Subject: spraying quadcopter for facade cleaning

Hello,

We clean the windows and cladding of office blocks, and rope work is slow and hard to staff. We want a battery quadcopter that carries a spray nozzle up the facade while pump, water and detergent stay on the ground. We would take 100 a year for our depots, where our own crews fly and repair them.

It has to lift 80 m of our 8 mm hose, which weighs 12.4 kg full of water, and hover with it for 20 minutes. Our pumps give 20 l/min at up to 200 bar, and the hoses end in 3/8 inch quick-coupling sockets. Our chargers suit 18-cell packs of 66.6 V.

The nozzle must stay at least 250 mm ahead of the rotor discs at every setting. The crew sets the jet by hand before take-off, from level to 30 degrees up. The pilot must see the wall, and the aircraft must measure its distance from it. Everything works in spray, detergent and full sun.

The rotor discs must stay within our 3 x 3 m landing mat; the nozzle may stand out in front. In the van there is a space 1.4 m wide, 1.2 m long and 1.2 m high. Loose pieces may be up to 2.2 m long. Two people carry the aircraft, so please keep it under 55 kg without hose, and the battery under 15 kg for one person.

Our mechanics have hand tools and a bench. They must be able to change an arm, a motor, a speed controller or a landing leg without cutting or soldering a cable.

We aim to pay about 20,000 euros for each aircraft, with one battery.

Regards,
Head of operations

# The design

**Lifting the hose for 20 minutes**

1. *Weight and thrust.* I budget 46.4 kg without hose, the sum of the parts, and size on 58.8 kg with the hose: 577 N, or 144 N a rotor. Peak thrust is set at 430 N a rotor, three times hover. The jet pushes back with 0.33 kg/s x 200 m/s = 67 N.

2. *48 inch folding propellers.* Ideal hover power is 4 x 144 N x 7.1 m/s = 4.1 kW, so about 6 kW from the battery at 68%. A 40 inch propeller needs 7.2 kW and, with a fifth of the pack in reserve, lands after 18 minutes. A 54 inch one just fits the mat, but for the same thrust it takes an eighth more torque, and the motor has little to spare at its peak.

3. *Direct-drive motors, 60 rpm/V.* At 0.16 N m/A they give 11 N m continuously at 70 A and 24 N m at 150 A. Hover, at 24 turns a second, takes 1.02 kW / 151 rad/s = 6.8 N m with ideal blades and at most 1.5 kW / 151 rad/s = 9.9 N m. The flight controller holds all four under 300 A together.

4. *An 18-cell, 40 Ah pack.* It holds 2.66 kWh and weighs 13.3 kg, with high-energy pouch cells of 148 Wh in 0.6 kg. Common cells of that weight give 30 Ah, which is empty after 20 minutes; 36 Ah of them would weigh 15.5 kg, over the one-person limit. The better cells cost more, and are ordered for peaks of 300 A.

**Getting the nozzle ahead of the rotors**

5. *Two rotors in front, not one.* With motors 1025 mm from the middle, neighbouring discs are 231 mm apart. The raised lance passes between the front two, 109 mm from each. With one rotor straight ahead, the raised lance would run through its disc.

6. *A stiffened stainless lance.* One 12 x 1.5 tube of 316 carries the water; at 1.89 m it fits the van without a joint. Alone, from the pivot, it would buckle at 95 N, too near the 67 N of recoil. A boom, two stays and a 28 mm sheath with an end cone carry it to 605 mm from the pivot. The free 1.26 m then buckles at 208 N on a rigid root, or about 165 N as boom and sheath bend too, and sags about 13 mm when level.

7. *Tilt by two bolts.* The lance turns on one M6 bolt, and a second in arc slots clamps it. The slot ends stop it at 0 and 35 degrees. A short hose behind the lance bends with it, so the tilt needs no rotating seal.

8. *The hose hangs in the middle.* Its U-bolt sits under the centre of the lance plate. Hung at the lance mount, 131 mm forward, it would pull the nose down with 16 N m. A slack loop keeps its weight off the coupling.

**Folding four long arms into a van**

9. *Hinges rather than plug-off arms.* Plug-off arms would open the power leads at every job. Folded arms on one side overlap in length, so each hinge pin is rolled 20 degrees. Front arms fold back and up, rear arms forward and down, and the clips hold them 115 mm above and below the arm plane.

10. *A threaded cone lock.* Root and knuckle meet as half shells forming a cone of 4 degrees a side. An M60 x 3 collar wedges them together without play; ten turns free it. The joint carries 430 N x 675 mm = 290 N m, so root, knuckle and collar are 7075, and the 10 mm pin is 42CrMo4.

11. *Carbon arm tubes, 50 x 44.* Peak thrust gives 230 N m / 4,912 mm³ = 47 MPa where the tube leaves the knuckle. Aluminium of the same size would add 1.3 kg over four arms and bend more.

**A frame around the battery**

12. *Two 2 mm decks of 7075, 60 mm apart.* The arm's moment puts 290 N m / 62 mm = 4.7 kN into each deck. At each corner two 6 mm dowels in each deck take it, and the screws clamp. Carbon sheet would save an estimated 1.4 kg over decks and lance plate, but the mass limit has room and the price aim does not.

13. *The pack hangs through the decks.* It lifts 290 mm to clear the rear cover, then leaves rearward between the rack posts, with 5 mm each side. Ramped guides catch it, and two turn buttons hold it down.

14. *Skids and lance plate.* Bent 28 mm tubes hold skids 604 mm apart. Two cross tubes tie the legs and carry the plate, which is 5052 because its edges are folded.

15. *Covers and sensors.* ASA covers stand the sun. The rear one closes on a gasket and rubber glands over the power board. The canopy only sheds spray, so each unit beneath it is sealed by itself. A rack above the battery carries a wall radar and a camera; a second camera looks through the nose.

**Cables and hoses**

- 25 mm² leads run from battery socket to board, and 8 mm² pairs through hinges and arm tubes, the front ones by way of the side beams.
- A coil in each tube gives the fold its slack. Nylon liners keep leads off the hinge edges.
- Lugs are 10 mm wide or less on the arm leads, so they thread through with their ends on.

**Making 100 a year**

- Laser-cut: decks, hub plates, leg flanges, gaskets, glands, nose window. Lance plate and inlet bracket are also folded, so bends need a radius and holes stay clear of them.
- Sawn from profile or tube, and drilled where bolts or leads pass: beams, motor mounts, leg sockets, skids, cross tubes, rack crossbar, boom, sheath, lance tube. Motor mounts are also bored and slit.
- Bent tube: legs, rack hoops.
- Milled or turned: corner blocks, hinge parts, lance fittings, rack feet, spacers, skid collars.
- Printed in PA12: clips, saddles, straps, caps, blade stops, guides, latches, tees, sensor bracket, nose tray. No moulds to pay for.
- Injection moulded: the two covers only. They need inside bosses and sealing flanges, and their upright walls lean 2 degrees.
- Made as a circuit board: the power distribution board, in FR4.
- Bought: carbon tubes, motors, speed controllers, blades, battery and socket, avionics, sensors, water fittings, fasteners, and the loose foam holders for the van, which the model leaves out.

**Assembly and service**

1. Screw blocks, beams and decks together; ream the dowel holes through deck and block in one pass; press in the dowels.
2. Bolt on the landing gear with its plate, then hinge roots and clips.
3. Build each arm on the bench and pin it in its fork.
4. Fit guides, socket, board and avionics; connect the leads.
5. Add rack, lance and short hose; pressure-test the water line.
6. Close the covers, fit the propellers, lower the battery in and screw on its latches. From then on it goes in and out with the latches turned open.

To change an arm, lift out the battery, take off both covers, undo two lugs at the board and the signal plug at the flight controller, draw the leads out, unscrew the collar and remove the hinge pin.

**Check against the brief**

- 80 m of hose, 12.4 kg: to be tested. Peak thrust is 3.0 times the weight if the motors' torque allows; under the 300 A cap I estimate 2.1.
- 20 minutes: not shown. With a fifth of the pack kept for landing, 2.13 kWh / 6 kW is 21 minutes; with the jet 30 degrees up, recoil raises thrust to 613 N and power to 6.6 kW, which gives 19. The hover power is still to be measured with the hose; above 6.4 kW, 20 minutes eat into that reserve, and the pack must grow toward its 15 kg.
- 200 bar: met. Hoop stress in the lance is 20 MPa x 4.5 / 1.5 = 60 MPa, or 71 at the bore, where annealed 316 yields at about 205, and the bought water parts are rated 250 bar or more.
- Coupling and charger voltage: met, a 3/8 inch plug and 18 x 3.7 V = 66.6 V.
- Nozzle ahead of discs: met, 331 mm at 35 degrees and 678 mm level, against 250 mm.
- Jet angle: met as set on the ground, 0 to 35 degrees. Recoil tips the nose down 5 to 7 degrees in flight; for a full 30 there, the slots must grow by 2.
- Seeing and measuring the wall: to be tested.
- Spray, detergent and sun: to be tested.
- Landing mat: met, 2.67 m square of 3 m.
- Van: met with the folded blades held in place and the lance off, about 1.21 m wide, 0.93 m long and 1.08 m high, in 1.4 x 1.2 x 1.2 m; the lance is 1.94 m of 2.2 m.
- Mass: met on estimate, about 46 kg of 55, to be weighed. Battery: met, 13.3 kg of 15.
- Repairs: met for arm (two lugs, one plug), motor (three screwed lugs) and leg (no cable). Changing a controller is to be tried on the first arm.
- Price: not costed; the parts list must be priced against 20,000 euros before release. Aluminium decks, hand-set joints and printed plastics serve it.

Weak spots, all still open:

- A quadcopter cannot fly on after losing a rotor, and a parachute would foul the wall. The flight controller must therefore be set to cut all motors once the aircraft leans past 60 degrees or spins faster than half a turn a second; this is tried before the first flight, with the propellers off. Crews fly in wind up to 8 m/s and stay outside a fence, which stands as far out from beneath the aircraft as it flies high, and never nearer than 20 m. A fall from 80 m lasts about 5 s, in which that wind carries it 40 m at most; from 20 m it is 2.1 s and 17 m. Please tell us whether your sites have room for that fence.
- The arms on their frame are estimated to resonate at 23 to 28 Hz, within the rotors' hover range, so propellers need careful balancing and a vibration test. A tap test must show whether tube, hinge or frame yields most, and that part must be stiffened until the resonance lies between hover speed and the blades' beat at twice that, clear of both, at some cost in mass.
- Peak motor torque has little margin or none: 430 N takes three times hover's, 20 to 30 N m. It must be measured on a thrust stand; above 24 N m, a larger motor is needed.
- Decks and blocks are reamed as a set, so a bent deck is a large repair. We have to ask whether your depots would swap whole frames.
- Folded rotors can still turn; four loose foam holders, still to be drawn, come with each aircraft, for use in the van.

The model that follows still has the arms at their present stiffness, and they hold up its release for any flight.

design.py (build123d, millimetres) builds the pieces and their assembly, and ends with product, the parts list, where each made piece names the folder of its shop programs. Its other words: bodies: what moves as one, the first standing still; joins: how the copies of a body hold; joints: a tree, each at 0 in the pose drawn; stops: copies that meet at the end of a range; followers: pushed along until they touch; cables: drawn only; order: each copy with the way it comes from, and how far; show: about six seconds of the product at work; yearly: how many are made in a year; spec: the ratings, loads, sizes and flows of such a product; drives: what moves each axis; tools: tool points with their payload; balances: it walks, flies, swims or balances; tolerances: datums, sizes and fits that matter, by piece. Part 1 of 5:

FILE: design.py
"""Window-cleaning quadcopter. The nose points to -y, the aircraft's left is +x."""

import functools
import math

from build123d import *


# ---------------------------------------------------------------- main sizes
# Along an arm, u is the distance from the centre of the motor square and v the distance square to the arm.
MOTOR_U = 2050 / 2
ARM_Z = 515
PROP_D = 1219
# name, heading, roll of the hinge about the tube, rotation seen from above (1: anticlockwise)
ARMS = [("front left", -45, 20, 1), ("front right", -135, 160, -1), ("rear left", 45, 200, -1), ("rear right", 135, 340, 1)]
CLEAR = {3: 3.4, 4: 4.5, 5: 5.5, 6: 6.6}  # clearance holes
PITCH = {3: 0.5, 4: 0.7, 5: 0.8, 6: 1, 8: 1.25}

# ---------------------------------------------------------------- frame
DECK_T, FRAME_H = 2, 60
DECK_R, CROOK_R = 3, 20  # the decks' corners; the crook behind a rear ear carries the arm's bending and is well rounded
LOW, HIGH = ARM_Z - FRAME_H / 2, ARM_Z + FRAME_H / 2  # the decks' inner faces
UNDER, TOP = LOW - DECK_T, HIGH + DECK_T  # their outer faces
BEAM_X, BEAM_W, BEAM_WEB, BEAM_FLANGE = 160, 30, 2, 2.5
RIB_W, RIB_T, BOSS_T, BOSS_GAP = 10, 7, 6, 30  # screw ribs and solid outer corners inside the beam profile
BEAM_SCREWS_Y = (-115, -65, 65, 115)
CROSS_Y, CROSS_L, CROSS_SCREWS_X = 231, 270, (-122, -55, 55, 122)
BAY_X, BAY_FRONT, BAY_REAR, BAY_R = 136, -155, 213, 12
BLOCK_IN, BLOCK_OUT, BLOCK_W, BLOCK_BORE = 236, 350, 64, 52
BLOCK_SEAT, BLOCK_WAY, BLOCK_NOTCH = 60, 48, 32  # depth of the root's seat; cable ways behind it and in both side walls
BLOCK_SCREW_V, BLOCK_TAP = 25, 10
FOOT_SCREWS = (25, 75)  # from a rack post
POST_U = BEAM_X * math.sqrt(2) + BLOCK_SCREW_V  # a rear post stands on the block's line of screws
BLOCK_SCREWS_U = [POST_U + s for s in FOOT_SCREWS]
AERIAL_U, ROOT_BOLT_U, ROOT_BOLT_HOLE = 284, 320, 6.1
DOWEL_U, DOWEL_D, DOWEL_L = sum(BLOCK_SCREWS_U) / 2, 6, 10  # two dowels in each deck take an arm's 4.7 kN of shear
WHIP_U, WHIP_V, WHIP_TAB_R = 260, -44, 10  # the whips hang from tabs beside the front blocks, clear of the legs
BEAM_END = BLOCK_IN * math.sqrt(2) - BEAM_X  # mitred against the block
TOP_FRONT, TOP_REAR = -275, 276

# ---------------------------------------------------------------- arm hinge: z along the arm from the block's face, x toward the pin
FOLD = 135
PIN_D, PIN_X, PIN_Z, LUG_R = 10, 42, 28, 11
PIN_PLAY, PIN_HEAD_D, PIN_HEAD_T, PIN_THREAD = 0.04, 16, 3, 11
SHANK_L, SHANK_PLAY, SHANK_BORE = 58, 0.04, 44
ROOT_D, ROOT_FLAT, ROOT_L, ROOT_BORE, ROOT_FLOOR = 68, 29, 42, 50, 4.5
FORK_GAP, LEAF_W, LEAF_FILLET = 37, 34.8, 9
BUSH_D, BUSH_L, BUSH_FLANGE, BUSH_T = 12, 12, 18, 1
# The two half shells make one cone of 4 degrees a side. The collar wedges them together on it, without play, and the cone locks itself.
SHELL_D, SHELL_FOOT_D, SHELL_START, SHELL_END, SHELL_GAP = 62.4, 65.5, 54, 76, 0.2
KNUCKLE_BORE, TUBE_SEAT, TUBE_PIN_Z, TUBE_PIN_D, TUBE_PIN_L = 46, 80, 91, 5, 8  # a short pin in each wall leaves the bore free
LINER_L, LINER_WALL, LINER_FLARE = 37.3, 3, (2, 4)  # nylon liners keep the leads off the hinge's edges and out of its closing faces
THREAD_D, THREAD_PITCH, THREAD_START, RELIEF_D, RELIEF_W = 60, 3, 106, 56, 6
COLLAR_D, COLLAR_START, COLLAR_THREAD, COLLAR_TAPER, COLLAR_END, COLLAR_NOSE_D = 72, 55, 112, 122, 140, 65
COLLAR_PLAY, COLLAR_TURNS = 0.12, 10
GROOVE_D, GROOVE_W, GROOVE_Z = 59, 3, 96.5  # for a 59 x 2 O-ring, squeezed 12%, whose drag keeps the collar from shaking loose
TUBE_D, TUBE_WALL, TUBE_END_U = 50, 3, 1084
TUBE_GAP, BOND_GAP = 0.2, 0.3  # room for epoxy, on the diameter: round the ground arm tube, and on drawn stock tube
TUBE_START_U = BLOCK_OUT + TUBE_SEAT
LEAD_IN = 0.5

# ---------------------------------------------------------------- motor pod: z from the tube's axis
MOUNT_L, MOUNT_D, MOUNT_W, MOUNT_TOP, MOUNT_T, MOUNT_NECK = 84, 60, 84, 35, 6, 36
MOUNT_LUG_W, MOUNT_LUG_Z, MOUNT_SLIT, MOUNT_FILLET = 22, -39, 3, 1.5
MOUNT_SCREW_Z, MOUNT_BAND, MOUNT_CUT_W, MOUNT_CUT_Z = -33.5, 28, 3, 6
MOUNT_PLAY = 0.1  # the bore, before the bands are drawn shut
MOTOR_SCREWS = [(x, y) for x in (-18, 18) for y in (-35.5, 35.5)]
MOTOR_D, BELL_TOP, PROP_SEAT = 120, 57, 60  # heights from the motor's base
STATOR_D, STATOR_Z, STATOR_L, TEETH, POLES = 111, 20, 22, 36, 42
TOOTH_W = 4.5  # parallel teeth, in a stack of insulated 0.2 laminations
BACK_IRON, MAGNET_T = 2.3, 1.7  # the bell's steel ring and the N45SH magnets in it
MOTOR_SHAFT, BEARING_D, BEARING_W, BEARINGS_Z = 15, 32, 9, (3, 37)  # 6002
# A circlip DIN 471 15 x 1 under the lower bearing carries the propeller's thrust into the motor's base.
CIRCLIP_T, CIRCLIP_B, CIRCLIP_LUG, CIRCLIP_LUG_W, CIRCLIP_HOLE, CIRCLIP_GAP = 1, 2.2, 3.6, 3.4, 1.7, 3.3
SHAFT_PLAY, SHAFT_GROOVE_D, SHAFT_GROOVE_W, SHAFT_TAIL = 0.02, 14.3, 1.1, 1.2
CIRCLIP_Z = BEARINGS_Z[0] - SHAFT_GROOVE_W
ESC_U, ESC_L, ESC_W, ESC_Z, ESC_H, ESC_EAR = 890, 134, 50, 30, 34, 4
# The motor's leads end in lugs in a well of the speed controller, under a sealed lid; x from the controller's middle, z from its underside.
PHASE_D, PHASE_Z, PHASE_PITCH, PHASE_POSTS = 5, 13, 7, [(22, v) for v in (-12.5, 0, 12.5)]
WELL_OUTLINE, WELL_FLOOR = [(15, 19), (44, 19), (61, 11.5)], 7
LID_X, LID_W, LID_T, LID_SCREWS = (6, 64), 44, 2, [(x, v) for x in (10.5, 58) for v in (-18, 18)]
# a lug's screw, the width and thickness of its palm, its barrel's diameter, and its length from the screw
PHASE_LUG, POD_LUG, MAIN_LUG = (4, 9, 1.2, 7, 16), (5, 10, 1.5, 8, 22), (8, 16, 2, 11, 30)
SADDLE_U, SADDLE_L, STRAP_X, STRAP_W, STRAP_D, STRAP_SCREW_V, STRAP_EAR = 895, 66, 27, 11, 57, 32.5, 8
LEAD_HOLE = 24  # the pod's leads leave the tube here
CAP_D, CAP_GRIP, CAP_L, CAP_SCREW_Z, CAP_EAR_W, LIGHT_D = 58, 16, 30, -33.5, 11, 16
HUB_T, HUB_GAP, HUB_D, HUB_END_R, HUB_PCD, HUB_PILOT = 4, 12, 42, 15, 31, 10
PIVOT_R, PIVOT_D, WASHER_T = 45, 8, 1.6
# A disc spring, pressed 0.3 of its 0.7 of travel, clamps each blade with 310 N: about 0.7 N m of friction.
DISC_D, DISC_HOLE, DISC_T, DISC_FREE, DISC_FITTED = 20, 8.2, 0.6, 1.3, 1
BLADE_ROOT_W, BLADE_ROOT_T = 31, HUB_GAP - 2 * WASHER_T - DISC_FITTED
LAG_W, LAG_PEG_D, LAG_PEG_L, LAG_PEG_X, LAG_PEG_Y = 32, 4, 3, 24, 10  # nylon stops end a blade's swing before it meets the motor's bell
# distance from the pivot, chord, leading edge ahead of the pivot line, its height, thickness, pitch angle
BLADE_ROWS = [(22, 30, 15, 0, 8, 0), (45, 42, 16, 4, 9, 13), (70, 70, 20, 8, 9, 21), (95, 83, 22, 10, 9, 21), (150, 84, 23, 13, 8, 19),
              (255, 76, 22, 15, 7, 15), (405, 58, 17, 18, 5, 11), (520, 42, 11, 20, 3.5, 8), (PROP_D / 2 - PIVOT_R, 24, 1, 18, 2, 7)]

# ---------------------------------------------------------------- arm clips
CLIP_Y, CLIP_T, CLIP_R, CLIP_BORE, CLIP_MOUTH, CLIP_JAW = 124, 16, 40, 50.6, 54, 20
CLIP_DETENT = 10  # from the seat's centre to the two rubber pads that the tube snaps past
PAD_D, PAD_H, PAD_POCKET = 10, 5, 2.3  # each pad sits in a pocket, and the tube presses it 0.7
CLIP_FOOT_H, CLIP_FOOT_T, CLIP_TOE, CLIP_BOLT_Y, CLIP_BOLT_Z = 56, 10, 16, 100, 20
CLIP_ROOT_T, CLIP_RIB, CLIP_WEB, CLIP_CROSS_RIBS = 28, 2.5, 1.5, (0.24, 0.43, 0.62)

# ---------------------------------------------------------------- landing gear
SLEEVE_D, LEG_D, LEG_WALL, LEG_BEND_R, SKID_D, SKID_WALL = 46, 28, 1.4, 84, 25, 1.5
LEG_CORNER = Vector(302, 442, SLEEVE_D / 2)  # where the lines of a leg and its skid meet
LEG_TOP = Vector(162, 172, UNDER)
LEG_END_Y, SKID_END_Y, SKID_BOLT_Y, RING_D, RING_L = 250, 282, 264, 43, 28
SKID_SEAT_D, SKID_SEAT_L = 25.5, 33  # the leg's end is drilled to size for the skid
FLANGE_T, SOCKET_D, SOCKET_WALL, SOCKET_L, SOCKET_BOLT, LEG_STOP = 4, 34, 2.9, 62, 48, 11
SOCKET_SLIT, SOCKET_SLIT_L = 1.5, 34  # the cross bolt pins the leg, and draws the slit socket onto it against rattle
FLANGE_OUTLINE = [(146, 104), (173, 104), (176, 138), (225, 171), (218, 188), (194, 191), (183, 201), (168, 204), (160, 226), (130, 243), (110, 243), (110, 219), (138, 211), (138, 150)]
BRACE_Z, BRACE_D, BRACE_WALL, BRACE_STOP, BRACE_BOLT = 210, 16, 1.5, 20, 38
TEE_D, TEE_L, TEE_BRANCH_D, TEE_BRANCH_L, TEE_BOLT_Z = 34, 44, 22, 52, 14
LEG_WAY = (LEG_TOP - LEG_CORNER).normalized()
LEG_ANGLE = math.degrees(math.acos(-LEG_WAY.Y))  # between leg and skid
LEG_TILT = math.degrees(math.acos(LEG_WAY.Z))
TEE_ANGLE = math.degrees(math.acos(-LEG_WAY.X))
LEG_TANGENT = LEG_BEND_R / math.tan(math.radians(LEG_ANGLE / 2))
SOCKET_AT = LEG_TOP - LEG_WAY * (FLANGE_T / LEG_WAY.Z)
LEG_REACH = (SOCKET_AT - LEG_CORNER).length
BRACE_AT = LEG_CORNER + LEG_WAY * ((BRACE_Z - LEG_CORNER.Z) / LEG_WAY.Z)
LEG_HOLE_TURN = Vector(0, 1, 0).cross(LEG_WAY).get_angle(Vector(0, 0, 1).cross(LEG_WAY))  # a socket's bolt from the normal of the bend
TEE_TURN = 90 - Vector(1, 0, 0).cross(LEG_WAY).get_angle(Vector(0, 1, 0).cross(LEG_WAY))  # a tee's bolts from the square to its branch

# ---------------------------------------------------------------- lance and its plate
CRADLE_X, CRADLE_D, CRADLE_RISE, CRADLE_H, CRADLE_HOLE = 80, 18, 10.5, 6.5, 4.2  # the plate is bolted through the cross tubes, between saddle washers
PLATE_W, PLATE_T, PLATE_LIP, PLATE_BEND_R, PLATE_LIP_Y, PLATE_END_Y, PLATE_TAB_W, PLATE_TAB_R = 230, 3, 18, 4, 305, 341, 204, 8
PLATE_Z = BRACE_Z + CRADLE_RISE
PLATE_ROWS_X, PLATE_ROWS_Y = (28, 70), range(40, 281, 40)  # rows of holes for fittings
HANGER_D, HANGER_X, HANGER_DROP, HANGER_TOP, HANGER_THREAD = 6, PLATE_ROWS_X[0], 70, 12, 24  # the supply hose hangs from a U-bolt under the centre of mass
HOSE_SLOT_Y, HOSE_SLOT_L, HOSE_SLOT_W = -21, 162, 30
LANCE_UP, LANCE_MOST = 30.5, 35
STAND_Y, STAND_W, STAND_L, STAND_H, STAND_FOOT_T, STAND_FLOOR_T, STAND_R = -131, 120, 52, 70, 8, 3, 8
CHEEK_GAP, CHEEK_T, STAND_PIVOT_Z, LOCK_R = 50, 9, 23, 36
STAND_SCREWS = [(x, y) for x in (-50, 50) for y in (-16, 16)]
# along the lance from the pivot, with y square to it and up
PIVOT_DROP, SWIVEL_REAR, SWIVEL_FRONT, SWIVEL_LOW, SWIVEL_HIGH, SWIVEL_R, SWIVEL_PLAY = 12, -14, 28, -20, 30, 6, 0.1
LOCK_AT = (LOCK_R * math.cos(math.radians(LANCE_MOST / 2)) - PIVOT_DROP, LOCK_R * math.sin(math.radians(LANCE_MOST / 2)))
SWIVEL_SET_Z, BOOM_D, BOOM_WALL, BOOM_SEAT = 9, 20, 1.5, 7
STAY_X, STAY_D, STAY_THREAD, STAY_TAIL = 17, 6, 12, 9
YOKE_Z, YOKE_T, YOKE_W, YOKE_H, SPIGOT_L = 326, 14, 50, 28, 12
SHEATH_D, SHEATH_WALL, SHEATH_END, CONE_BAND, CONE_L, CONE_TIP_D = 28, 1.5, 575, 10, 30, 15
LANCE_D, LANCE_WALL, LANCE_START, LANCE_END, LANCE_HOLE = 12, 1.5, -40, 1850, 12.1
HOLDER_D, HOLDER_L, HOLDER_SOCKET, NOZZLE_THREAD, NOZZLE_PITCH, NOZZLE_L = 17, 26, 8, 9.73, 0.907, 12  # G 1/8, ISO 228
UNION_START, UNION_END = -62, -26
UNION_NUT, UNION_NUT_L, UNION_HEX, UNION_HEX_L = 22, 15, 19, 5  # flats and lengths of the M18 x 1.5 nut and of the body's hexagon: 12L, ISO 8434-1
INLET_Y, INLET_W, INLET_T, INLET_FOOT, INLET_DROP, INLET_H, INLET_BEND_R = 193, 76, 5, 44, 36, 54, 7
INLET_SCREWS, INLET_HOLE, INLET_END = [(s * PLATE_ROWS_X[0], PLATE_ROWS_Y[3] - INLET_Y) for s in (-1, 1)], 16.5, 36

# ---------------------------------------------------------------- rack and sensor head
HOOP_D, HOOP_WALL, HOOP_R, RACK_Z = 18, 1.5, 36, 1015
RACK_FRONT, RACK_REAR = BEAM_SCREWS_Y[0] - FOOT_SCREWS[0], BEAM_X + BLOCK_SCREW_V * math.sqrt(2)
RACK_Y, HOOP_SPAN = (RACK_FRONT + RACK_REAR) / 2, RACK_REAR - RACK_FRONT
FOOT_D, FOOT_H, FOOT_T, FOOT_TAIL_R, FOOT_SEAT, FOOT_SET_Z, FOOT_WELL_D, FOOT_PORT_Z = 26, 36, 6, 8, 13, 26, 12, 7.5
HOOP_H = RACK_Z - TOP - FOOT_SEAT
BAR_D, BAR_WALL, BAR_L, BAR_PORT_X, RACK_PORT_D, STOP_PIN_X = 16, 1.5, 299, 42, 8, -12
RACK_TEE_D, RACK_TEE_L, RACK_TEE_BRANCH, RACK_TEE_T, RACK_TEE_BOLTS = 26, 26, 28, 8, [(17, -15.5), (17, 15.5)]
SENSOR_TILT, BRACKET_D, BRACKET_L, BRACKET_FACE, BRACKET_T, BRACKET_SCREW_Y, BRACKET_EAR = 25, 28, 40, -18, 5, 20, 7
RADAR_W, RADAR_H, RADAR_T, RADAR_Z, RADAR_UP = 96, 75, 36, 1, 14
RADAR_SCREWS = [(x, z) for x in (-28, 28) for z in (RADAR_Z - 25, RADAR_Z + 25)]
SHELF_Z, CAMERA_Y, CAMERA_SCREWS_X = -38, -31, (-8, 8)
WING_X, WING_Y, WING_T = 34, (-12, 70), 2.5  # the shelf runs on behind the radar
RADAR_PLUG_Z, SENSOR_PLUG_D, CAMERA_PLUG_X = 32, 9, -22

# ---------------------------------------------------------------- covers: z from the bottom deck's upper face
WALL, NOSE_Y, NOSE_X, CHEEK_X, CHEEK_Y, CANOPY_REAR = 3, -402, 131, 182, -300, -160
DRAFT, CANOPY_H, SKIRT_T = 2, 162, 1.3
TRAY_END, TRAY_H, TRAY_INSET, RIM_W, RIM_T, GASKET_T, GASKET_GAP = -321, 18, 2.5, 8, 2.5, 3, 2  # closed-cell EPDM foam, squeezed by a third
CANOPY_Z, SKIRT_Z, HOOD_Z = TRAY_H + GASKET_GAP, 9, 71
WINDOW_W, WINDOW_TOP, WINDOW_R, WINDOW_T, WINDOW_LAND = 100, 95, 15, 1.5, 3
WINDOW_LEAN = 3  # the mould's halves shut on each other beside the window's edges
BOSS_Z, BOSS_D = 52, 9  # the canopy's bosses stand on the tray's pillars
CANOPY_SCREWS = [(s * x, y) for s in (-1, 1) for x, y in ((92, -388), (148, -333))]
CANOPY_HOLE = 4.8  # ISO 273 coarse, in deck and tray, for the scatter of the moulded bosses
COVER_R = 5  # blends between the facets
CORNER_R = 2  # inside corners between walls
RIDGE, VALLEY = (36, -320, CANOPY_H), (76, CHEEK_Y, 123)  # where the spine's slope meets its top, and its flank the wing
# each facet by three of its corners on the left side
WING_FACETS = [((0, NOSE_Y, 0), (NOSE_X, NOSE_Y, 0), (0, NOSE_Y, 70)), ((NOSE_X, NOSE_Y, 0), (CHEEK_X, CHEEK_Y, 0), (NOSE_X, NOSE_Y, 70)),
               ((CHEEK_X, CHEEK_Y, 0), (CHEEK_X, -215, 0), (CHEEK_X, -215, 90)), ((CHEEK_X, -215, 0), (110, CANOPY_REAR, 0), (110, CANOPY_REAR, 90)),
               ((0, CANOPY_REAR, 0), (110, CANOPY_REAR, 0), (0, CANOPY_REAR, 90)), (VALLEY, (CHEEK_X, CHEEK_Y, 93), (CHEEK_X, -215, 99)),
               (VALLEY, (CHEEK_X, CHEEK_Y, 93), (NOSE_X, NOSE_Y, 69)), (VALLEY, (NOSE_X, NOSE_Y, 72), (72, NOSE_Y, 76))]
SPINE_FACETS = [WING_FACETS[0], WING_FACETS[4], ((0, NOSE_Y, 98), (40, NOSE_Y, 98), (40, -394, 112)), ((0, -394, 112), (40, -394, 112), RIDGE),
                (RIDGE, (0, CANOPY_REAR, CANOPY_H), (RIDGE[0], CANOPY_REAR, CANOPY_H)), (RIDGE, (RIDGE[0], CANOPY_REAR, CANOPY_H), VALLEY),
                (RIDGE, VALLEY, (68, NOSE_Y, 76)), ((90, NOSE_Y, 0), (90, CANOPY_REAR, 0), (90, CANOPY_REAR, 90))]
TAIL_FRONT, TAIL_REAR, TAIL_X, TAIL_H, TAIL_CORNER = 278, 382, 162, 109, 14
TAIL_FACETS = [((0, TAIL_FRONT, 0), (TAIL_X, TAIL_FRONT, 0), (0, TAIL_FRONT, 90)), ((0, TAIL_REAR, 0), (TAIL_X, TAIL_REAR, 0), (0, TAIL_REAR, 90)),
               ((TAIL_X, TAIL_FRONT, 0), (TAIL_X, TAIL_REAR, 0), (TAIL_X, TAIL_REAR, 90)), ((0, TAIL_FRONT, TAIL_H), (TAIL_X, TAIL_FRONT, TAIL_H), (0, TAIL_REAR, TAIL_H)),
               ((TAIL_X, TAIL_REAR - TAIL_CORNER, 0), (TAIL_X - TAIL_CORNER, TAIL_REAR, 0), (TAIL_X - TAIL_CORNER, TAIL_REAR, 90)),
               ((TAIL_X, TAIL_FRONT, TAIL_H - 8), (TAIL_X, TAIL_REAR, TAIL_H - 8), (TAIL_X - 8, TAIL_REAR, TAIL_H))]
TAIL_FLANGE = 12
TAIL_SCREWS = [(s * x, y) for s in (-1, 1) for x, y in ((70, TAIL_REAR + TAIL_FLANGE / 2), *((TAIL_X + TAIL_FLANGE / 2, y) for y in (290, 356)))]
SCOOP_X, SCOOP_L, SCOOP_DEPTH, SCOOP_R = 65, 30, 8, WALL / 2  # the recess in the rear cover's top
# The leads enter the rear cover through three rubber glands, which notches in its front wall squeeze onto the gasket.
GLAND_Y, GLAND_T, GLAND_H, GLAND_LEAN, GLAND_SQUEEZE = TAIL_FRONT + 2, 5, 36, 2, 0.8
MAIN_GLAND_W, POD_GLAND_W, POD_GLAND_X, POD_LANES_X, POD_LANES_Z = 98, 32, 138, (-5, 5), (24, 14)
MAIN_LEAD_D, POD_LEAD_D, AUX_LEAD_D = 9, 6, 4

# ---------------------------------------------------------------- battery and electronics
PACK_X, PACK_FRONT, PACK_REAR, PACK_BOTTOM, PACK_LID, PACK_TOP = 132, -151, 209, 310, 574, 613
GROOVE_X, GROOVE_FRONT, GROOVE_REAR, PACK_REAR_X = 116, 102, 143, 125
GRIP_X, GRIP_ROOM, PACK_LIFT = 102, 36, 290  # half the finger well's width, the room under the handles, and the lift that clears the rear cover
LEDGE_X, LEDGE_T, CELLS, CELL_PITCH, CELL_SIZE = 146, 10, 18, 13, (170, 8, 225)
PLUG_Y, PLUG_W, PLUG_L, PLUG_Z, SOCKET_EAR_T = 238, 72, 32, 560, 5
CONTACT_T, CONTACT_W, CONTACT_H = 3, 20, 10  # the socket's two blades
DATA_PINS, DATA_PIN_D, DATA_PIN_H, DATA_LEAD_X = [(0, y) for y in (-9, -3, 3, 9)], 2, 6, -32  # CAN from the pack's management board
SOCKET_W, SOCKET_LONG, SOCKET_H, SOCKET_LEADS_Y, SOCKET_NOTCH_X = PLUG_W + 12, PLUG_L + 10, PACK_LID - TOP - GASKET_GAP, 253, 38
GUIDE_T, GUIDE_H, GUIDE_RAMP, GUIDE_LEAD, GUIDE_PLAY, SLEEVE_BORE, GUIDE_SLEEVE_D = 6, 44, 22, 14, 0.5, 5.3, 8
CORNER_GUIDE_X, CORNER_GUIDE_Y, CORNER_GUIDE_BOLT = 118, -126, (139, -171)
LATCH_R, LATCH_FLAT, LATCH_H, LATCH_SHOULDER, LATCH_HUB_R, LATCH_LUG_R, LATCH_TURN = 24, 10, 18, 20, 9, 13, 180
DETENT_D, DETENT_L, DETENT_BALL, DETENT_STROKE, DETENT_Y, DETENT_Z, DETENT_NOTCH = 6, 7, 5, 1.6, 9.5, 5, 1  # a ball plunger at each latch
BOARD_Y, BOARD_SIZE, BOARD_R, BOARD_T, STANDOFF_H = 328, (170, 76), 3, 2.4, 8
BOARD_SCREWS = [(x, y) for x in (-44, 44) for y in (-32, 32)]
BOARD_Z = LOW + STANDOFF_H
POD_POST_X, POD_POSTS_Y, MAIN_PLUG_X, AUX_PLUG_AT = 72, (-24, -8, 8, 24), 18, (38, 14)
POST_H, POD_POST, MAIN_POST = 10, (5, 12, 6.4), (8, 16, 8.4)  # a terminal's thread, its diameter, and its hole in the board
MAIN_LEAD_Z = STANDOFF_H + BOARD_T + POST_H + MAIN_LUG[3] / 2
PILOT_Y, PILOT_SIZE, PILOT_DECK, DAMPER_H = -222, (47, 73, 18), (96, 94), 15  # flight controller
DAMPERS = [(x, y) for x in (-38, 38) for y in (-37, 37)]
MODULE_Y, MODULE_X, MODULE_SIZE = -328, 72, (52, 44, 16)
NOSE_CAMERA_Y, NOSE_CAMERA_SCREWS_X, LAMP_Y, LAMP_SCREWS_X = -368, (-22, 22), -383, (-12, 12)


# ================================================================ features
CUT = Mode.SUBTRACT
BASE = (Align.CENTER, Align.CENTER, Align.MIN)


def sin(degrees):
    return math.sin(math.radians(degrees))


def cos(degrees):
    return math.cos(math.radians(degrees))


def at(point, way=(0, 0, 1), across=None):
    """A place whose z points along way."""
    return Location(Plane(origin=point, z_dir=way, x_dir=across))


def slab(xs, ys, zs, mode=Mode.ADD):
    """A box between two values on each axis."""
    spans = (xs, ys, zs)
    with Locations(tuple(sum(s) / 2 for s in spans)):
        Box(*(abs(s[1] - s[0]) for s in spans), mode=mode)


def rod(d, start, end, mode=Mode.ADD):
    """A cylinder from one point to another; a bare number is a height on the z axis."""
    start, end = (Vector(0, 0, p) if isinstance(p, (int, float)) else Vector(p) for p in (start, end))
    with Locations(at(start, end - start)):
        Cylinder(d / 2, (end - start).length, align=BASE, mode=mode)


def bore(d, start, end):
    rod(d, start, end, CUT)


def tapped(d, point, way, depth):
    """A blind thread, with the tap drill two pitches deeper."""
    point, way = Vector(point), Vector(way)
    bore(d, point, point + way * depth)
    bore(d - PITCH[d], point, point + way * (depth + 2 * PITCH[d]))


def outline(points, plane=Plane.XY, radius=0):
    """A closed sketch through the points, its corners rounded if a radius is given."""
    with BuildSketch(plane) as sketch:
        with BuildLine():
            Polyline(*points, close=True)
        make_face()
        if radius:
            fillet(sketch.vertices(), radius)
    return sketch.sketch


def prism(points, low, high, radius=0, mode=Mode.ADD):
    extrude(outline(points, Plane.XY.offset(low), radius), high - low, dir=(0, 0, 1), mode=mode)


def pad(xs, ys, zs, radius, mode=Mode.ADD):
    """A box with rounded upright edges."""
    prism([(xs[0], ys[0]), (xs[1], ys[0]), (xs[1], ys[1]), (xs[0], ys[1])], *zs, radius, mode)


def turned(profile, mode=Mode.ADD):
    """A solid of revolution about z, from (radius, z) points."""
    revolve(outline(profile, Plane.XZ), Axis.Z, mode=mode)


def hexagon(flats, low, high):
    prism([(flats / math.sqrt(3) * cos(a), flats / math.sqrt(3) * sin(a)) for a in range(0, 360, 60)], low, high)


def pipe(d, wall, low, high):
    rod(d, low, high)
    bore(d - 2 * wall, low, high)


def teardrop(big, small, length, both=False):
    """Two circles, at the origin and along x, with their tangents."""
    lean = math.degrees(math.asin((big - small) / length))
    with BuildSketch() as sketch:
        Circle(big)
        with Locations((length, 0)):
            Circle(small)
        Polygon((big * sin(lean), -big * cos(lean)), (length + small * sin(lean), -small * cos(lean)), (length + small * sin(lean), small * cos(lean)), (big * sin(lean), big * cos(lean)), align=None)
        if both:
            mirror(about=Plane.YZ)
    return sketch.sketch


def both_sides(points):
    """The left half of an outline, closed by its mirror image."""
    return [*points, *((-x, y) for x, y in reversed(points))]


def corner(u, v, sx=1, sy=1):
    """x and y of a point on a corner's diagonal; v counts toward the aircraft's centre line."""
    return sx * (u - v) / math.sqrt(2), sy * (u + v) / math.sqrt(2)


def mirrored(part):
    with BuildPart() as other:
        add(part.mirror(Plane.YZ))
    return other.part


CORNERS = [(1, -1), (-1, -1), (1, 1), (-1, 1)]  # in the order of ARMS
BLOCK_SCREWS = [corner(u, v, *c) for c in CORNERS for u in BLOCK_SCREWS_U for v in (-BLOCK_SCREW_V, BLOCK_SCREW_V)]
BEAM_SCREWS = [(x, y) for x in (BEAM_X, -BEAM_X) for y in BEAM_SCREWS_Y]
CROSS_SCREWS = [(x, y) for y in (-CROSS_Y, CROSS_Y) for x in CROSS_SCREWS_X]
DECK_SCREWS = BLOCK_SCREWS + BEAM_SCREWS + CROSS_SCREWS
DOWELS = [corner(DOWEL_U, v, *c) for c in CORNERS for v in (-BLOCK_SCREW_V, BLOCK_SCREW_V)]
WHIPS = [corner(WHIP_U, WHIP_V, *c) for c in CORNERS[:2]]
CORNER_GUIDE_BOLTS = [(s * CORNER_GUIDE_BOLT[0], CORNER_GUIDE_BOLT[1]) for s in (1, -1)]


# ================================================================ frame
def deck(nose, tail):
    """What both decks share: the outline with four ears, the battery bay and the screws into blocks and beams."""
    side, half = BEAM_X + BEAM_W / 2, BLOCK_W / 2
    ear = [(side, side - half * math.sqrt(2)), corner(BLOCK_OUT, -half), corner(BLOCK_OUT, half), (side, side + half * math.sqrt(2))]
    points = both_sides([*nose, *((x, -y) for x, y in reversed(ear)), *ear, *tail])
    with BuildSketch() as sheet:
        add(outline(points))
        for x, y in points:
            fillet(sheet.vertices().sort_by_distance((x, y))[0], CROOK_R if (abs(x), y) == ear[-1] else DECK_R)
    extrude(sheet.sketch, DECK_T, dir=(0, 0, 1))
    pad((-BAY_X, BAY_X), (BAY_FRONT, BAY_REAR), (0, DECK_T), BAY_R, CUT)
    with Locations(*DECK_SCREWS):
        bore(CLEAR[5], 0, DECK_T)
    with Locations(*DOWELS):
        bore(DOWEL_D, 0, DECK_T)
    with Locations(*(corner(ROOT_BOLT_U, 0, *c) for c in CORNERS)):
        bore(CLEAR[6], 0, DECK_T)


def make_bottom_deck():
    with BuildPart() as plate:
        deck([*nose_line(TRAY_INSET), (BEAM_X + BEAM_W / 2, CHEEK_Y)], [(TAIL_X + TAIL_FLANGE, 270), *tail_line(-TAIL_FLANGE)[1:]])
        with Locations(*CANOPY_SCREWS):
            bore(CANOPY_HOLE, 0, DECK_T)
        with Locations(*TAIL_SCREWS, *((x, BOARD_Y + y) for x, y in BOARD_SCREWS),
                       *((x, NOSE_CAMERA_Y) for x in NOSE_CAMERA_SCREWS_X), *((x, LAMP_Y) for x in LAMP_SCREWS_X)):
            bore(CLEAR[3], 0, DECK_T)
        with Locations((0, LAMP_Y)):
            bore(RACK_PORT_D, 0, DECK_T)  # the lamp's lead
        with BuildSketch():
            for sx, sy in CORNERS[:2]:
                with Locations(corner(WHIP_U, WHIP_V + WHIP_TAB_R, sx, sy)):
                    SlotCenterToCenter(2 * WHIP_TAB_R, 2 * WHIP_TAB_R, rotation=45 * sx)
        extrude(amount=DECK_T)
        with Locations(*WHIPS):
            bore(CLEAR[6], 0, DECK_T)
    return plate.part


def make_top_deck():
    with BuildPart() as plate:
        deck([(150, TOP_FRONT)], [(TAIL_X, 255), (TAIL_X, TOP_REAR)])
        with Locations(*((x, PILOT_Y + y) for x, y in DAMPERS), *CORNER_GUIDE_BOLTS):
            bore(CLEAR[4], 0, DECK_T)
        with Locations((BEAM_X, 0), (-BEAM_X, 0), *(corner(AERIAL_U, 0, *c) for c in CORNERS[:2])):
            bore(CLEAR[6], 0, DECK_T)  # battery latches and satellite antennas
        pad((-SOCKET_NOTCH_X, SOCKET_NOTCH_X), (CROSS_Y + BEAM_W / 2 - 1, TAIL_REAR), (0, DECK_T), 3, CUT)  # the battery socket's leads and drains
    return plate.part


def beam_section():
    """The extruded box, which is also the cable duct, with a screw rib inside each flange and solid corners for the clips' screws."""
    x, z, rib, boss = BEAM_W / 2 - BEAM_WEB, FRAME_H / 2 - BEAM_FLANGE, FRAME_H / 2 - RIB_T, BEAM_W / 2 - BOSS_T
    upper = [(x, BOSS_GAP / 2), (boss, BOSS_GAP / 2), (boss, rib), (-RIB_W / 2, rib), (-RIB_W / 2 - 1.5, z), (-x, z)]
    with BuildSketch(Plane.XZ) as section:
        RectangleRounded(BEAM_W, FRAME_H, 1)
        add(outline([*upper, *((a, -b) for a, b in reversed(upper))], radius=1), mode=CUT)
    return section.sketch


def make_side_beam():
    half = BEAM_W / 2
    with BuildPart() as beam:
        extrude(beam_section(), BEAM_END + half, both=True)
        prism([(-2 * half, -BEAM_END - 2 * half), (2 * half, 2 * half - BEAM_END), (2 * half, BEAM_END - 2 * half), (-2 * half, BEAM_END + 2 * half)], -FRAME_H, FRAME_H, mode=Mode.INTERSECT)
        with Locations(*((0, y) for y in BEAM_SCREWS_Y)):
            bore(5, -FRAME_H / 2, FRAME_H / 2)
        bore(6, 0, FRAME_H / 2)  # latch pivot
        with GridLocations(1, 2 * CLIP_BOLT_Y, 1, 2), Locations((0, 0, -CLIP_BOLT_Z), (0, 0, CLIP_BOLT_Z)):
            bore(5, (0, 0, 0), (half, 0, 0))
    return beam.part


def make_cross_beam():
    with BuildPart() as beam:
        extrude(beam_section(), CROSS_L / 2, both=True)
        with Locations(*((0, y) for y in CROSS_SCREWS_X)):
            bore(5, -FRAME_H / 2, FRAME_H / 2)
    return beam.part


def make_corner_block():
    """x runs along the arm, from the outer face."""
    inner, half = BLOCK_IN - BLOCK_OUT, FRAME_H / 2
    with BuildPart() as block:
        slab((inner, 0), (-BLOCK_W / 2, BLOCK_W / 2), (-half, half))
        bore(BLOCK_WAY, (inner, 0, 0), (0, 0, 0))
        bore(BLOCK_BORE, (-BLOCK_SEAT, 0, 0), (0, 0, 0))
        chamfer(block.edges().filter_by(GeomType.CIRCLE).sort_by(Axis.X)[-1], LEAD_IN)
        slab((inner, inner + BLOCK_NOTCH), (-BLOCK_W, BLOCK_W), (-BLOCK_NOTCH / 2, BLOCK_NOTCH / 2), CUT)
        with Locations(*((u - BLOCK_OUT, v) for u in BLOCK_SCREWS_U for v in (-BLOCK_SCREW_V, BLOCK_SCREW_V))):
            for side in (-1, 1):
                tapped(5, (0, 0, side * half), (0, 0, -side), BLOCK_TAP)
        with Locations((DOWEL_U - BLOCK_OUT, 0)), GridLocations(1, 2 * BLOCK_SCREW_V, 1, 2):
            for side in (-1, 1):
                bore(DOWEL_D, side * half, side * (half - DOWEL_L))
        with Locations((ROOT_BOLT_U - BLOCK_OUT, 0)):
            bore(ROOT_BOLT_HOLE, -half, half)
        with Locations((AERIAL_U - BLOCK_OUT, 0)):
            bore(6, 0, half)  # a satellite antenna's stud
    return block.part


def folded_arm():
    """Where the folded front left tube passes its clip, seen from the clip's foot; the tube's direction; the way it leaves."""
    frame = Plane(hinge_place(0) * Pos(PIN_X, 0, PIN_Z) * Rot(0, FOLD, 0) * Pos(-PIN_X, 0, -PIN_Z))
    seat = frame.origin + frame.z_dir * ((CLIP_Y - frame.origin.Y) / frame.z_dir.Y)
    return seat - Vector(BEAM_X + BEAM_W / 2, CLIP_Y, ARM_Z), frame.z_dir, -frame.x_dir


def make_arm_clip_left():
    seat, along, out = folded_arm()
    half, bolts_y = CLIP_FOOT_H / 2, CLIP_BOLT_Y - CLIP_Y
    stalk = [(0, -half), (26, -half), (seat.X - 14, seat.Z - CLIP_R - 2), (seat.X, seat.Z), (seat.X - 30, seat.Z + 25), (CLIP_FOOT_T, half), (0, half)]
    with BuildSketch() as pockets:
        add(outline(stalk))
        offset(amount=-CLIP_RIB)
        Rectangle(2 * CLIP_FOOT_T, 4 * half, mode=CUT)
        with Locations((seat.X, seat.Z)):
            Circle(CLIP_R, mode=CUT)
        with Locations(*((seat.X * part, seat.Z * part) for part in CLIP_CROSS_RIBS)):
            Rectangle(CLIP_WEB, seat.X, rotation=math.degrees(math.atan2(seat.Z, seat.X)), mode=CUT)
    with BuildPart() as clip:
        with BuildSketch(Plane.XZ):
            with Locations((seat.X, seat.Z)):
                Circle(CLIP_R)
            add(outline(stalk))
        extrude(amount=CLIP_ROOT_T / 2, both=True)
        taper = [(0, CLIP_ROOT_T / 2), (CLIP_FOOT_T, CLIP_ROOT_T / 2), (seat.X - CLIP_R, CLIP_T / 2), (seat.X + CLIP_R, CLIP_T / 2)]
        prism([*taper, *((x, -y) for x, y in reversed(taper))], -half, seat.Z + CLIP_R, mode=Mode.INTERSECT)
        for side in (-1, 1):  # the stalk is an I-section with cross ribs; its flanges widen toward the foot against a knock from the side
            extrude(Plane.XZ.offset(side * CLIP_WEB / 2) * pockets.sketch, CLIP_ROOT_T, dir=(0, -side, 0), mode=CUT)
        slab((0, CLIP_FOOT_T), (bolts_y - CLIP_TOE, 0), (-half, half))
        with Locations((0, bolts_y, -CLIP_BOLT_Z), (0, bolts_y, CLIP_BOLT_Z)):
            bore(CLEAR[5], (0, 0, 0), (CLIP_FOOT_T, 0, 0))
        jaws = Plane(origin=seat, x_dir=out, z_dir=along)
        bore(CLIP_BORE, seat - along * CLIP_R, seat + along * CLIP_R)
        lip = CLIP_MOUTH / 2  # the lips flare as a lead-in
        mouth = [(0, CLIP_BORE / 2), (4, lip), (CLIP_DETENT + 6, lip), (CLIP_JAW, lip + 2), (CLIP_JAW, CLIP_R + 5), (2 * CLIP_R, CLIP_R + 5)]
        extrude(outline([*mouth, *((x, -y) for x, y in reversed(mouth))], jaws), CLIP_R, both=True, mode=CUT)
        with Locations(jaws):
            bore(PAD_D + 0.3, (CLIP_DETENT, -lip - PAD_POCKET, 0), (CLIP_DETENT, lip + PAD_POCKET, 0))
    return clip.part


def make_arm_clip_right():
    return mirrored(make_arm_clip_left())


# ================================================================ arm
def lug_profile(points):
    """A lug in the XZ plane: the round end about the pin, joined to the given corners."""
    with BuildSketch(Plane.XZ) as lug:
        with Locations((PIN_X, PIN_Z)):
            Circle(LUG_R)
        add(outline(points))
    return lug.sketch


def lug_tangent(x, z, side):
    """Where the line from a point touches the lug's round end."""
    angle = math.degrees(math.atan2(z - PIN_Z, x - PIN_X) + side * math.acos(LUG_R / math.hypot(x - PIN_X, z - PIN_Z)))
    return PIN_X + LUG_R * cos(angle), PIN_Z + LUG_R * sin(angle)


def cone_r(z):
    """The radius of the cone that the half shells and the collar share."""
    return SHELL_D / 2 + (SHELL_FOOT_D - SHELL_D) / 2 * (SHELL_END - z) / (SHELL_END - SHELL_START)


def shell_cone():
    return [(SHELL_D / 2 - LEAD_IN, SHELL_END), *((cone_r(z), z) for z in (SHELL_END - LEAD_IN, SHELL_START))]


def make_hinge_root():
    r, shank = ROOT_D / 2, (BLOCK_BORE - SHANK_PLAY) / 2
    with BuildPart() as root:
        turned([(0, -SHANK_L), (shank - LEAD_IN, -SHANK_L), (shank, LEAD_IN - SHANK_L), (shank, 0), (r, 0), (r, SHELL_START), *reversed(shell_cone()), (0, SHELL_END)])
        slab((0, ROOT_D), (-r, r), (0, SHELL_END), CUT)
        fork = [(0, 0), (ROOT_FLAT, 0), lug_tangent(ROOT_FLAT, 0, 1), lug_tangent(ROOT_FLAT, ROOT_L, -1), (ROOT_FLAT, ROOT_L), (0, ROOT_L)]
        extrude(lug_profile(fork), r, both=True)
        slab((ROOT_FLAT, ROOT_D), (-FORK_GAP / 2, FORK_GAP / 2), (0, ROOT_L), CUT)
        bore(SHANK_BORE, -SHANK_L, ROOT_FLOOR)
        bore(KNUCKLE_BORE, ROOT_FLOOR, ROOT_L)  # the liner's seat
        bore(ROOT_BORE, ROOT_L, SHELL_END)
        bore(PIN_D, (PIN_X, -r, PIN_Z), (PIN_X, r, PIN_Z))
        for roll in (-ARMS[0][2], ARMS[0][2]):  # one cross hole for each hand
            with Locations(Location((0, 0, ROOT_BOLT_U - BLOCK_OUT), (0, 0, roll))):
                bore(ROOT_BOLT_HOLE, (0, -r, 0), (0, r, 0))
    return root.part


def knuckle_head():
    with BuildSketch() as head:
        Circle(SHELL_FOOT_D / 2)
        Rectangle(PIN_X + LUG_R, LEAF_W, align=(Align.MIN, Align.CENTER))
        fillet(head.vertices().filter_by(lambda p: 0 < p.X < SHELL_D / 2), LEAF_FILLET)
    return head.sketch


def make_hinge_knuckle():
    shell, thread, relief, start, neck = SHELL_D / 2, THREAD_D / 2, THREAD_START - RELIEF_W, ROOT_L + SHELL_GAP, SHELL_START - 0.5
    with BuildPart() as knuckle:
        turned([(0, start), (SHELL_FOOT_D / 2, start), (SHELL_FOOT_D / 2, SHELL_START), (shell, SHELL_END), (shell, relief), (RELIEF_D / 2, relief), (RELIEF_D / 2, THREAD_START), (thread, THREAD_START),
                (thread, COLLAR_END - 2), (thread - 2, COLLAR_END), (0, COLLAR_END)])
        with Locations((0, 0, GROOVE_Z)):
            bore(SHELL_D, -GROOVE_W / 2, GROOVE_W / 2)
            rod(GROOVE_D, -GROOVE_W / 2, GROOVE_W / 2)
        extrude(Plane.XY.offset(start) * knuckle_head(), neck - start)
        extrude(lug_profile([(PIN_X - LUG_R, PIN_Z), (PIN_X + LUG_R, PIN_Z), (PIN_X + LUG_R, start), (PIN_X - LUG_R, start)]), LEAF_W / 2, both=True)
        slab((-SHELL_D, 0), (-SHELL_D, SHELL_D), (0, SHELL_END + SHELL_GAP), CUT)  # the root's half shell lies here
        bore(KNUCKLE_BORE, 0, TUBE_SEAT)
        seat = (TUBE_D + TUBE_GAP) / 2
        turned([(0, TUBE_SEAT), (seat, TUBE_SEAT), (seat, COLLAR_END - LEAD_IN), (seat + LEAD_IN, COLLAR_END), (0, COLLAR_END)], CUT)
        bore(BUSH_D, (PIN_X, -shell, PIN_Z), (PIN_X, shell, PIN_Z))
        bore(TUBE_PIN_D, (0, -SHELL_D, TUBE_PIN_Z), (0, SHELL_D, TUBE_PIN_Z))
    return knuckle.part


def liner_profile():
    """The flared mouth is at the top."""
    r = (KNUCKLE_BORE - TUBE_GAP) / 2
    hole = r - LINER_WALL
    return [(hole, 0), (r - LEAD_IN, 0), (r, LEAD_IN), (r, LINER_L), (hole + LINER_FLARE[0], LINER_L), (hole, LINER_L - LINER_FLARE[1])]


def make_hinge_liner():
    with BuildPart() as liner:
        turned(liner_profile())
    return liner.part


def collar_profile():
    r, guide, thread, mouth = COLLAR_D / 2, (SHELL_D + COLLAR_PLAY) / 2, THREAD_D / 2, cone_r(COLLAR_START + LEAD_IN)
    cone_end = SHELL_END - (SHELL_END - SHELL_START) * COLLAR_PLAY / (SHELL_FOOT_D - SHELL_D)
    return [(mouth + LEAD_IN, COLLAR_START), (r - 1, COLLAR_START), (r, COLLAR_START + 1), (r, COLLAR_TAPER), (COLLAR_NOSE_D / 2, COLLAR_END),
            (thread, COLLAR_END), (thread, COLLAR_THREAD), (guide, COLLAR_THREAD), (guide, cone_end), (mouth, COLLAR_START + LEAD_IN)]


def make_lock_collar():
    # the grip is knurled
    with BuildPart() as collar:
        turned(collar_profile())
    return collar.part


def pin_profile():
    r, end = (PIN_D - PIN_PLAY) / 2, 0.2 - ROOT_D  # the shank is short, so that the nut grips the fork
    return [(0, end - PIN_THREAD), (2.4, end - PIN_THREAD), (3, end - PIN_THREAD + 0.6), (3, end - 2), (2.3, end - 2), (2.3, end), (r - LEAD_IN, end), (r, end + LEAD_IN), (r, 0),
            (PIN_HEAD_D / 2, 0), (PIN_HEAD_D / 2, PIN_HEAD_T - LEAD_IN), (PIN_HEAD_D / 2 - LEAD_IN, PIN_HEAD_T), (0, PIN_HEAD_T)]


PIN_FLATS = 13


def make_hinge_pin():
    with BuildPart() as pin:
        turned(pin_profile())
        for side in (-1, 1):  # spanner flats
            slab((-PIN_HEAD_D, PIN_HEAD_D), (side * PIN_FLATS / 2, side * PIN_HEAD_D), (0, PIN_HEAD_T), CUT)
    return pin.part


def make_arm_tube():
    """z runs along the arm from the seat in the knuckle, and y is up."""
    # stock carbon tube, which its supplier cuts to length and drills; a glass outer ply keeps the carbon off the aluminium
    with BuildPart() as tube:
        pipe(TUBE_D, TUBE_WALL, 0, TUBE_END_U - TUBE_START_U)
        for roll in (-ARMS[0][2], ARMS[0][2]):  # one pin hole for each hand
            with Locations(Location((0, 0, TUBE_PIN_Z - TUBE_SEAT), (0, 0, roll))):
                bore(TUBE_PIN_D, (0, -TUBE_D, 0), (0, TUBE_D, 0))
        with Locations((0, 0, MOTOR_U + MOUNT_BAND - TUBE_START_U)):  # pins here set the motor upright and at its radius
            bore(TUBE_PIN_D, (-TUBE_D, 0, 0), (TUBE_D, 0, 0))
        bore(LEAD_HOLE, (0, 0, SADDLE_U - TUBE_START_U), (0, TUBE_D, SADDLE_U - TUBE_START_U))
    return tube.part

def mount_section():
    """The motor mount's extruded profile: table, ring and lug."""
    with BuildSketch() as section:
        Circle(MOUNT_D / 2)
        with Locations((0, MOUNT_TOP)):
            Rectangle(MOUNT_W, MOUNT_T, align=(Align.CENTER, Align.MAX))
            Rectangle(MOUNT_NECK, MOUNT_TOP, align=(Align.CENTER, Align.MAX))
        Rectangle(MOUNT_LUG_W, -MOUNT_LUG_Z, align=(Align.CENTER, Align.MAX))
        fillet(section.vertices().filter_by(lambda p: abs(p.X) > 1), MOUNT_FILLET)
        Circle(TUBE_D / 2 - 0.5, mode=CUT)  # bored to size afterwards
    return section.sketch


def make_motor_mount():
    with BuildPart() as mount:
        extrude(Plane.YZ * mount_section(), MOUNT_L / 2, both=True)
        bore(TUBE_D + MOUNT_PLAY, (-MOUNT_L, 0, 0), (MOUNT_L, 0, 0))
        chamfer(mount.faces().sort_by(Axis.X)[0].inner_wires()[0].edges(), LEAD_IN)
        bore(TUBE_PIN_D, (MOUNT_BAND, -MOUNT_D, 0), (MOUNT_BAND, MOUNT_D, 0))
        slab((-MOUNT_L, MOUNT_L), (-MOUNT_SLIT / 2, MOUNT_SLIT / 2), (-MOUNT_D, 0), CUT)
        with GridLocations(MOUNT_BAND, 1, 2, 1):  # two saw cuts part it into three clamping bands
            slab((-MOUNT_CUT_W / 2, MOUNT_CUT_W / 2), (-MOUNT_D, MOUNT_D), (-MOUNT_D, MOUNT_CUT_Z), CUT)
        with Locations((0, 0, MOUNT_SCREW_Z)), GridLocations(MOUNT_BAND, 1, 3, 1):
            bore(CLEAR[4], (0, 0, 0), (0, MOUNT_LUG_W, 0))
            bore(4, (0, 0, 0), (0, -MOUNT_LUG_W, 0))
        with Locations(*MOTOR_SCREWS):
            bore(CLEAR[5], MOUNT_TOP - MOUNT_T, MOUNT_TOP)
    return mount.part


def make_controller_saddle():
    with BuildPart() as saddle:
        pad((-SADDLE_L / 2, SADDLE_L / 2), (-ESC_W / 2, ESC_W / 2), (12, ESC_Z), 3)
        pad((STRAP_W / 2 - STRAP_X, STRAP_X - STRAP_W / 2), (2.5 - ESC_W / 2, ESC_W / 2 - 2.5), (0, ESC_Z), 2, CUT)  # the leads come up here
        with GridLocations(2 * STRAP_X, 1, 2, 1):
            slab((-STRAP_W / 2, STRAP_W / 2), (-STRAP_SCREW_V, STRAP_SCREW_V), (0.5, ESC_Z))
        with GridLocations(2 * STRAP_X, 2 * STRAP_SCREW_V, 2, 2):
            rod(STRAP_W, 0.5, ESC_Z)
            bore(3.4, 0, ESC_Z)  # pilot of a thread-forming screw from each end
        bore(TUBE_D, (-SADDLE_L, 0, 0), (SADDLE_L, 0, 0))
    return saddle.part


def make_controller_strap():
    with BuildPart() as strap:
        rod(STRAP_D, (-STRAP_W / 2, 0, 0), (STRAP_W / 2, 0, 0))
        with BuildSketch(Plane.XY.offset(-STRAP_EAR)):
            SlotCenterToCenter(2 * STRAP_SCREW_V, STRAP_W, rotation=90)
        extrude(amount=STRAP_EAR)
        split(bisect_by=Plane.XY.offset(-0.5), keep=Keep.BOTTOM)
        bore(TUBE_D, (-STRAP_W, 0, 0), (STRAP_W, 0, 0))
        with GridLocations(1, 2 * STRAP_SCREW_V, 1, 2):
            bore(CLEAR[4], -STRAP_EAR, 0)
    return strap.part


def make_end_cap():
    """z runs along the arm from the tube's end, and y is up."""
    r, nose = CAP_D / 2, CAP_L - CAP_GRIP
    with BuildPart() as cap:
        rod(CAP_D, -CAP_GRIP, nose)
        fillet(cap.edges().sort_by(Axis.Z)[-1], 11)
        slab((-CAP_EAR_W / 2, CAP_EAR_W / 2), (CAP_SCREW_Z, 0), (2 - CAP_GRIP, -4))
        rod(CAP_GRIP - 6, (-CAP_EAR_W / 2, CAP_SCREW_Z, -CAP_GRIP / 2 - 1), (CAP_EAR_W / 2, CAP_SCREW_Z, -CAP_GRIP / 2 - 1))
        turned([(0, -CAP_GRIP), (TUBE_D / 2 + 1, -CAP_GRIP), (TUBE_D / 2, 1 - CAP_GRIP), (TUBE_D / 2, 0), (r - 6, 0), (r - 6, nose - 8), (r - 11, nose - 3), (0, nose - 3)], CUT)
        bore(LIGHT_D + 0.3, 0, nose)
        slab((-0.75, 0.75), (-CAP_D, 0), (-CAP_GRIP, 0), CUT)
        slab((-r, r), (-CAP_D, -r / 2), (-2, 0), CUT)  # frees the band from the dome
        bore(CLEAR[3], (-r, CAP_SCREW_Z, -CAP_GRIP / 2 - 1), (r, CAP_SCREW_Z, -CAP_GRIP / 2 - 1))
    return cap.part


HUB_SCREWS = [(HUB_PCD / 2 * cos(a), HUB_PCD / 2 * sin(a)) for a in range(45, 360, 90)]
LAG_PEGS = [(sx * LAG_PEG_X, sy * LAG_PEG_Y) for sx in (1, -1) for sy in (1, -1)]


def make_hub_plate():
    with BuildPart() as plate:
        extrude(teardrop(HUB_D / 2, HUB_END_R, PIVOT_R, both=True), HUB_T)
        bore(HUB_PILOT, 0, HUB_T)
        with GridLocations(2 * PIVOT_R, 1, 2, 1):
            bore(PIVOT_D, 0, HUB_T)
        with Locations(*HUB_SCREWS):
            bore(CLEAR[4], 0, HUB_T)
        with Locations(*LAG_PEGS):
            bore(LAG_PEG_D + 0.3, 0, HUB_T)
    return plate.part


def make_lag_stop():
    """It lies between the hub plates, against the spacer; the side of a folded blade's root meets its outer face."""
    with BuildPart() as buffer:
        slab((HUB_PCD / 2, PIVOT_R - BLADE_ROOT_W / 2), (-LAG_W / 2, LAG_W / 2), (0, HUB_GAP - 0.3))
        bore(HUB_D - 0.6, 0, HUB_GAP)
        with Locations((PIVOT_R, 0)):
            bore(BLADE_ROOT_W + 1, 0, HUB_GAP)
        with Locations(*LAG_PEGS[:2]):
            rod(LAG_PEG_D, -LAG_PEG_L, HUB_GAP + LAG_PEG_L)
    return buffer.part


def spacer_profile():
    r, hole = HUB_D / 2 - 0.5, HUB_PILOT / 2 + 0.1
    return [(hole, 0), (r - LEAD_IN, 0), (r, LEAD_IN), (r, HUB_GAP - LEAD_IN), (r - LEAD_IN, HUB_GAP), (hole, HUB_GAP)]


def make_hub_spacer():
    with BuildPart() as spacer:
        turned(spacer_profile())
        with Locations(*HUB_SCREWS):
            bore(CLEAR[4], 0, HUB_GAP)
    return spacer.part


# ================================================================ landing gear
def leg_path(skid_end, leg_end):
    """The centre line in the plane of the bend; the origin is LEG_CORNER, and x runs along the skid."""
    way = Vector(cos(LEG_ANGLE), sin(LEG_ANGLE))
    with BuildLine() as path:
        Line((skid_end, 0), (LEG_TANGENT, 0))
        TangentArc((LEG_TANGENT, 0), way * LEG_TANGENT, tangent=(-1, 0))
        Line(way * LEG_TANGENT, way * leg_end)
    return path.wire()


def bent_tube(path, outer, inner):
    with BuildSketch(Plane(origin=path @ 0, z_dir=path % 0)) as ring:
        Circle(outer / 2)
        Circle(inner / 2, mode=CUT)
    sweep(ring.sketch, path=path)


def leg_holes():
    """Middle, direction and size of each cross hole: the skid's, the tee's two, and a socket's for each hand."""
    way = Vector(cos(LEG_ANGLE), sin(LEG_ANGLE))
    across = Vector(0, 0, 1).cross(way)
    return [(Vector(LEG_CORNER.Y - SKID_BOLT_Y, 0), Vector(0, 0, 1), CLEAR[4]),
            *((way * ((BRACE_AT - LEG_CORNER).length + s * TEE_BOLT_Z), across, CLEAR[3]) for s in (-1, 1)),
            *((way * (LEG_REACH - SOCKET_BOLT), Vector(0, 0, cos(LEG_HOLE_TURN)) + across * sin(s * LEG_HOLE_TURN), 5.1) for s in (-1, 1))]


def make_leg():
    with BuildPart() as leg:
        bent_tube(leg_path(LEG_CORNER.Y - LEG_END_Y, LEG_REACH - LEG_STOP), LEG_D, LEG_D - 2 * LEG_WALL)
        for middle, way, d in leg_holes():
            bore(d, middle - way * LEG_D, middle + way * LEG_D)
        with Locations((LEG_CORNER.Y - LEG_END_Y, 0)):
            bore(SKID_SEAT_D, (0, 0, 0), (-SKID_SEAT_L, 0, 0))
    return leg.part


def make_skid():
    with BuildPart() as skid:
        pipe(SKID_D, SKID_WALL, -SKID_END_Y, SKID_END_Y)
        with Locations((0, 0, -SKID_BOLT_Y), (0, 0, SKID_BOLT_Y)):
            bore(CLEAR[4], (-SKID_D, 0, 0), (SKID_D, 0, 0))
    return skid.part


def ring_profile():
    r, hole = RING_D / 2, LEG_D / 2 + 0.1
    return [(hole, 0), (r - 2, 0), (r, 2), (r, RING_L - 2), (r - 2, RING_L), (hole, RING_L)]


def make_skid_collar():
    with BuildPart() as collar:
        turned(ring_profile())
        bore(CLEAR[4], (-RING_D, 0, SKID_BOLT_Y - LEG_END_Y), (RING_D, 0, SKID_BOLT_Y - LEG_END_Y))
    return collar.part


def flange_screws(sx=1, sy=1):
    """A leg's flange shares one screw each with a side beam, a corner block and a cross beam."""
    return [(sx * BEAM_X, sy * BEAM_SCREWS_Y[-1]), corner(BLOCK_SCREWS_U[0], -BLOCK_SCREW_V, sx, sy), (sx * CROSS_SCREWS_X[-1], sy * CROSS_Y)]


def make_leg_flange():
    """Laid out for the rear left corner, about the leg's top; turned over, it fits the other hand."""
    with BuildPart() as flange:
        prism([(x - LEG_TOP.X, y - LEG_TOP.Y) for x, y in FLANGE_OUTLINE], -FLANGE_T / 2, FLANGE_T / 2, 4)
        with Locations(*((x - LEG_TOP.X, y - LEG_TOP.Y) for x, y in flange_screws())):
            bore(CLEAR[5], -FLANGE_T, FLANGE_T)
        bore(8, -FLANGE_T, FLANGE_T)  # vents the weld
    return flange.part
